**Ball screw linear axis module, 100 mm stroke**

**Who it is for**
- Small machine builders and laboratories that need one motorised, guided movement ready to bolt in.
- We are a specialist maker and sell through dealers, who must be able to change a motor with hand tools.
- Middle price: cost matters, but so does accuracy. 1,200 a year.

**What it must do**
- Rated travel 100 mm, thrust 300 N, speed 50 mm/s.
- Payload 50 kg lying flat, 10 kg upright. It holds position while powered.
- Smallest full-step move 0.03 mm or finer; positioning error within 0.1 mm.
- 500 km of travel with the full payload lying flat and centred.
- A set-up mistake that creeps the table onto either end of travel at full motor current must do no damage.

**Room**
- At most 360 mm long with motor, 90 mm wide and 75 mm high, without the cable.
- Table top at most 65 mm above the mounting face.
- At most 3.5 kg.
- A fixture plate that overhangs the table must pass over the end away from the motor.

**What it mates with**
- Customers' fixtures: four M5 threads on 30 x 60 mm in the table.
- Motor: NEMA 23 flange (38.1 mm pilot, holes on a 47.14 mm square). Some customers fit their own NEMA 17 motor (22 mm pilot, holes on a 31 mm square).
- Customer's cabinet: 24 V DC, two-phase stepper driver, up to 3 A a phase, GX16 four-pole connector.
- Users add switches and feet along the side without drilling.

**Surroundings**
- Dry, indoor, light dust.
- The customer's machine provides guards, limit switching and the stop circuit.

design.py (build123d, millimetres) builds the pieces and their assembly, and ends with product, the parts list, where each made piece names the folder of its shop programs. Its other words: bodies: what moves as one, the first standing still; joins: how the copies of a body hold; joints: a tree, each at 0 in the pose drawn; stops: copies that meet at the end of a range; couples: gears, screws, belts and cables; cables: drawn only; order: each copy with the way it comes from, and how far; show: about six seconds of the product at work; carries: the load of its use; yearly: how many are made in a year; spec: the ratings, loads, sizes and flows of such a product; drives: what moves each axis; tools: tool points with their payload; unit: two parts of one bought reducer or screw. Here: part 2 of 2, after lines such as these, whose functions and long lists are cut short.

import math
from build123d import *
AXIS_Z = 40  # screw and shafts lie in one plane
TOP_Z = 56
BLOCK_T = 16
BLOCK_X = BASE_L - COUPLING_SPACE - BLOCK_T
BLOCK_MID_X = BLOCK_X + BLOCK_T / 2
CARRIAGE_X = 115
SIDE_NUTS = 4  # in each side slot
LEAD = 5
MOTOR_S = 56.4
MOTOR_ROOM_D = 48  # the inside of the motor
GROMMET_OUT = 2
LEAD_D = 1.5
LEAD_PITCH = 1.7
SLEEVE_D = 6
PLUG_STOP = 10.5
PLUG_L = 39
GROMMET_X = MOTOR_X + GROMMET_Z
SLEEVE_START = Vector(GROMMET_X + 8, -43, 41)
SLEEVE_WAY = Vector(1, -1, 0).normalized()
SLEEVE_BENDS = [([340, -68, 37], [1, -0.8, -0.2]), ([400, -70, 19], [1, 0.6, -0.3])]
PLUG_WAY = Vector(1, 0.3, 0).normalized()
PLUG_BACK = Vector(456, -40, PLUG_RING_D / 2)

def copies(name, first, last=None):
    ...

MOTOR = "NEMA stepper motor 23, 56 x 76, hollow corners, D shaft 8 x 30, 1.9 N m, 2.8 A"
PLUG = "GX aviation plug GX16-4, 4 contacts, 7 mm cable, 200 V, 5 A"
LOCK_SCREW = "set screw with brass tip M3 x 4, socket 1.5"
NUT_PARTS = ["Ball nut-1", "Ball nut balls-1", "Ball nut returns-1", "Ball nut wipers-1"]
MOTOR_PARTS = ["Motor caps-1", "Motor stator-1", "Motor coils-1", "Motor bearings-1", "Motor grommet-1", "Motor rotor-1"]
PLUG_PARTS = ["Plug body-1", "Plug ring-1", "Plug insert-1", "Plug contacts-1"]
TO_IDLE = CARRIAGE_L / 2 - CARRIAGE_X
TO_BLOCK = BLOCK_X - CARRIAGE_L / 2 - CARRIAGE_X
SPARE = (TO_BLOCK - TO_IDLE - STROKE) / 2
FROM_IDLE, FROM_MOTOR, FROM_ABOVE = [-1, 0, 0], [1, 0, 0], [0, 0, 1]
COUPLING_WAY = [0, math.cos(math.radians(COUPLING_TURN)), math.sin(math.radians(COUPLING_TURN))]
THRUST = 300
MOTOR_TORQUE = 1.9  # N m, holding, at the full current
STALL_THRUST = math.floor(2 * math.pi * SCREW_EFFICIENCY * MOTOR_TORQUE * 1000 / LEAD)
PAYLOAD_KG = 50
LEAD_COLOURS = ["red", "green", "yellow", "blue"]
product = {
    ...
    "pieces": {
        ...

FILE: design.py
        "Lock screw tip": {"bought": LOCK_SCREW, "material": "brass", "finish": "brass", "grams": 0.02},
        "Motor caps": {"bought": MOTOR, "material": "die-cast aluminium", "finish": "aluminium", "grams": 110},
        "Motor stator": {"bought": MOTOR, "material": "laminated steel", "finish": "black paint", "grams": 530},
        "Motor coils": {"bought": MOTOR, "material": "copper", "finish": "copper", "grams": 85},
        "Motor bearings": {"bought": MOTOR, "material": "bearing steel", "finish": "ground steel", "grams": 24},
        "Motor rotor": {"bought": MOTOR, "material": "steel", "finish": "ground steel", "grams": 304},
        "Motor grommet": {"bought": MOTOR, "material": "PVC", "finish": "black plastic", "grams": 0.5},
        "Plug body": {"bought": PLUG, "material": "zinc alloy, nickel plated", "finish": "nickel", "grams": 15.2},
        "Plug ring": {"bought": PLUG, "material": "zinc alloy, nickel plated", "finish": "nickel", "grams": 5.8},
        "Plug insert": {"bought": PLUG, "material": "phenolic", "finish": "black plastic", "grams": 1.5},
        "Plug contacts": {"bought": PLUG, "material": "brass, silver plated", "finish": "brass", "grams": 1.1},
    },
    "bodies": {
        "frame": ["Base-1"],
        "carriage": ["Carriage-1", *copies("Ball bush", 1, 2), *copies("Ball bush seals", 1, 2), *NUT_PARTS, *copies("Nut screw", 1, 2)],
        "spindle": ["Ball screw-1", "Bearing inner ring-1", "Circlip-1", *copies("Thrust bearing inner ring", 1, 2), "Bearing spacer-1",
                    "Lock nut-1", "Lock screw-1", "Lock screw tip-1", "Coupling-1", *copies("Coupling screw", 1, 2), "Motor rotor-1"],
    },
    "joins": [
        ["Circlip-1", "Ball screw-1", "snap"],
        *[[name, "Idle plate-1", "press"] for name in copies("Guide shaft", 1, 2)],
        *[[name, "Carriage-1", "glue"] for name in copies("Ball bush", 1, 2)],
        # At 1.5 N m a screw draws its jaw shut with 2.5 kN, which holds over 5 N m on the shaft
        ["Coupling-1", "Ball screw-1", "clamp"],
        ["Coupling-1", "Motor rotor-1", "clamp"],
        # The side nuts slide freely in their slots, captive between the plates, until the user screws something to them
        *[[name, "Base-1", "rests"] for name in copies("Slot nut", 3, 2 + 2 * SIDE_NUTS)],
    ],
    "joints": [
        # 122 from stop to stop; the controller keeps to the rated 100 in the middle of it
        {"name": "travel", "type": "slide", "on": "frame", "moves": "carriage", "at": [CARRIAGE_X, 0, AXIS_Z], "axis": [1, 0, 0], "range": [TO_IDLE, TO_BLOCK]},
        {"name": "screw", "type": "hinge", "on": "frame", "moves": "spindle", "at": [BLOCK_MID_X, 0, AXIS_Z], "axis": [1, 0, 0]},
    ],
    "couples": [{"follows": "screw", "drive": "travel", "ratio": -360 / LEAD, "between": ["Ball screw-1", "Ball nut-1"], "unit": True}],
    "stops": [
        {"joint": "travel", "at": TO_IDLE, "between": ["Carriage-1", "Idle plate-1"]},
        {"joint": "travel", "at": TO_BLOCK, "between": ["Carriage-1", "Bearing block-1"]},
    ],
    # 300 N on the 5 lead at 90% asks 0.27 N m, and bringing 50 kg to 50 mm/s (600 rpm) in 0.05 s asks 0.11 more.
    "drives": [{"joint": "travel", "by": ["Motor stator-1", "Motor rotor-1"], "rated": THRUST, "peak": STALL_THRUST, "speed": 50, "brake": False}],
    "tools": [{"on": "Carriage-1", "at": [CARRIAGE_X, 0, TOP_Z], "payload_kg": PAYLOAD_KG}],
    "carries": [{"on": ["Carriage-1"], "newtons": 10 * PAYLOAD_KG}],
    # Supply: 24 V DC, fused at 4 A, to a two-phase chopper driver in the user's cabinet; the stop button there cuts this rail.
    # Motor: 2.8 A a phase from that driver, through the keyed plug (5 A a contact) and four AWG 22 leads in one sleeve.
    # Winding A-C is red and green on contacts 1 and 2; winding B-D is yellow and blue on contacts 3 and 4.
    # The axis has no brake, encoder, switch, fan, board or guard, and no cable moves; the machine that takes it in guards it.
    "cables": [
        *[{"d": LEAD_D, "finish": f"{colour} plastic", "through": [
            ["frame", [GROMMET_X, -MOTOR_ROOM_D / 2, AXIS_Z + (k - 1.5) * LEAD_PITCH], [0, -1, 0]],
            ["frame", [GROMMET_X, -MOTOR_S / 2 - GROMMET_OUT, AXIS_Z + (k - 1.5) * LEAD_PITCH], [0, -1, 0]],
            ["frame", list(SLEEVE_START + Vector(side, side, 0) * 0.6 + Vector(0, 0, rise * LEAD_PITCH / 2)), list(SLEEVE_WAY)]]}
          for k, (colour, side, rise) in enumerate(zip(LEAD_COLOURS, (1, -1, 1, -1), (-1, -1, 1, 1)))],
        {"d": SLEEVE_D, "finish": "black rubber", "through": [
            ["frame", list(SLEEVE_START), list(SLEEVE_WAY)],
            *[["frame", point, way] for point, way in SLEEVE_BENDS],
            ["frame", list(PLUG_BACK), list(PLUG_WAY)],
            ["frame", list(PLUG_BACK + PLUG_WAY * (PLUG_L - PLUG_STOP - 2.6)), list(PLUG_WAY)]]},
    ],
    # All screws but those of the plates go in with medium thread lock.
    "order": [
        {"put": ["Base-1"]},
        {"put": copies("Slot nut", 1, 2), "from": FROM_MOTOR, "travel": 60},
        {"put": copies("Slot nut", 3, 2 + 2 * SIDE_NUTS), "from": FROM_MOTOR, "travel": 50},
        {"put": copies("Block dowel", 1, 2), "from": FROM_ABOVE, "travel": 25},
        {"group": "slide", "steps": [
            {"put": ["Carriage-1"]},
            # The bushes are bonded while two gauge shafts hold them in line
            *[{"put": [f"Ball bush-{k}", f"Ball bush seals-{k}"], "from": FROM_MOTOR, "travel": 52} for k in (1, 2)],
            {"put": ["Ball screw-1", *NUT_PARTS], "from": FROM_MOTOR, "travel": 155},
            {"put": copies("Nut screw", 1, 2), "from": FROM_MOTOR, "travel": 25},
            {"put": ["Thrust bearing inner ring-1", "Thrust bearing outer ring-1"], "from": FROM_MOTOR, "travel": 42},  # its back toward the block
            {"put": ["Bearing spacer-1"], "from": FROM_MOTOR, "travel": 35},
            {"put": ["Bearing block-1"], "from": FROM_MOTOR, "travel": 42},
            {"put": ["Thrust bearing inner ring-2", "Thrust bearing outer ring-2"], "from": FROM_MOTOR, "travel": 32},  # its back first
            {"put": ["Lock nut-1"], "from": FROM_MOTOR, "travel": 25},  # 8 N m, with the screw in soft jaws
            {"put": ["Lock screw-1", "Lock screw tip-1"], "from": FROM_ABOVE, "travel": 15},
            {"put": ["Coupling-1"], "from": FROM_MOTOR, "travel": 15},
            {"put": ["Coupling screw-1"], "from": COUPLING_WAY, "travel": 18},  # 1.5 N m
            {"put": ["Bearing inner ring-1", "Bearing outer ring-1"], "from": FROM_IDLE, "travel": 12},
            {"put": ["Circlip-1"], "from": FROM_IDLE, "travel": 6},
        ]},
        {"put": ["@slide"], "from": FROM_ABOVE, "travel": 30},
        {"put": copies("Block screw", 1, 2), "from": FROM_ABOVE, "travel": 45},
        {"group": "guides", "steps": [
            {"put": ["Idle plate-1"]},
            {"put": copies("Guide shaft", 1, 2), "from": FROM_MOTOR, "travel": 12},  # pressed to the floor, with 1 to 4 kN each
        ]},
        {"put": ["@guides"], "from": FROM_IDLE, "travel": 240},  # they draw out again as one, for service
        {"put": copies("Plate screw", 1, 4), "from": FROM_IDLE, "travel": 30},  # tightened with the carriage at this end
        {"put": copies("Shaft screw", 1, 2), "from": FROM_ABOVE, "travel": 12},  # 10 N m
        {"put": ["Motor plate-1"], "from": FROM_MOTOR, "travel": 12},
        {"put": copies("Plate screw", 5, 8), "from": FROM_MOTOR, "travel": 30},
        # From here on the axis stands on its idle plate: the motor lies on its flange, and its weight doesn't pull it off centre
        {"put": MOTOR_PARTS, "from": FROM_MOTOR, "travel": 35},
        {"put": ["Coupling screw-2"], "from": COUPLING_WAY, "travel": 18},  # 1.5 N m; the jaw centres the motor on the screw
        {"put": copies("Motor screw", 1, 4), "from": FROM_MOTOR, "travel": 84},  # crosswise, while the screw is turned
        {"put": PLUG_PARTS, "from": list(PLUG_WAY), "travel": 30},
    ],
    "show": [
        {"move": {"travel": TO_IDLE + SPARE}, "seconds": 1.9},
        {"move": {"travel": TO_BLOCK - SPARE}, "seconds": 2.4},
        {"move": {"travel": -30}, "seconds": 1.3},
        {"move": {"travel": 0}, "seconds": 0.8},
    ],
    "spec": {
        "size": [None, None, AXIS_Z + MOTOR_S / 2],
        "grams": 3000,
        "volts": 24,
        "mates": [["Motor plate-1", "NEMA 23"], ["Motor plate-1", "NEMA 17"], ["Carriage-1", "M5"]],
        "loads": [
            {"on": "Carriage-1", "newtons": THRUST, "way": [1, 0, 0], "at": [CARRIAGE_X, 0, TOP_Z]},
            {"on": "Idle plate-1", "newtons": STALL_THRUST, "way": [-1, 0, 0], "at": [0, 0, AXIS_Z]},  # the carriage runs onto its stop
            {"on": "Bearing block-1", "newtons": STALL_THRUST, "way": [1, 0, 0], "at": [BLOCK_X, 0, AXIS_Z]},
            {"on": "Bearing block-1", "newtons": STALL_THRUST, "way": [-1, 0, 0], "at": [BLOCK_X + BLOCK_T, 0, AXIS_Z]},  # it jams on its way back
            {"joint": "screw", "newton_metres": MOTOR_TORQUE},
        ],
    },
}
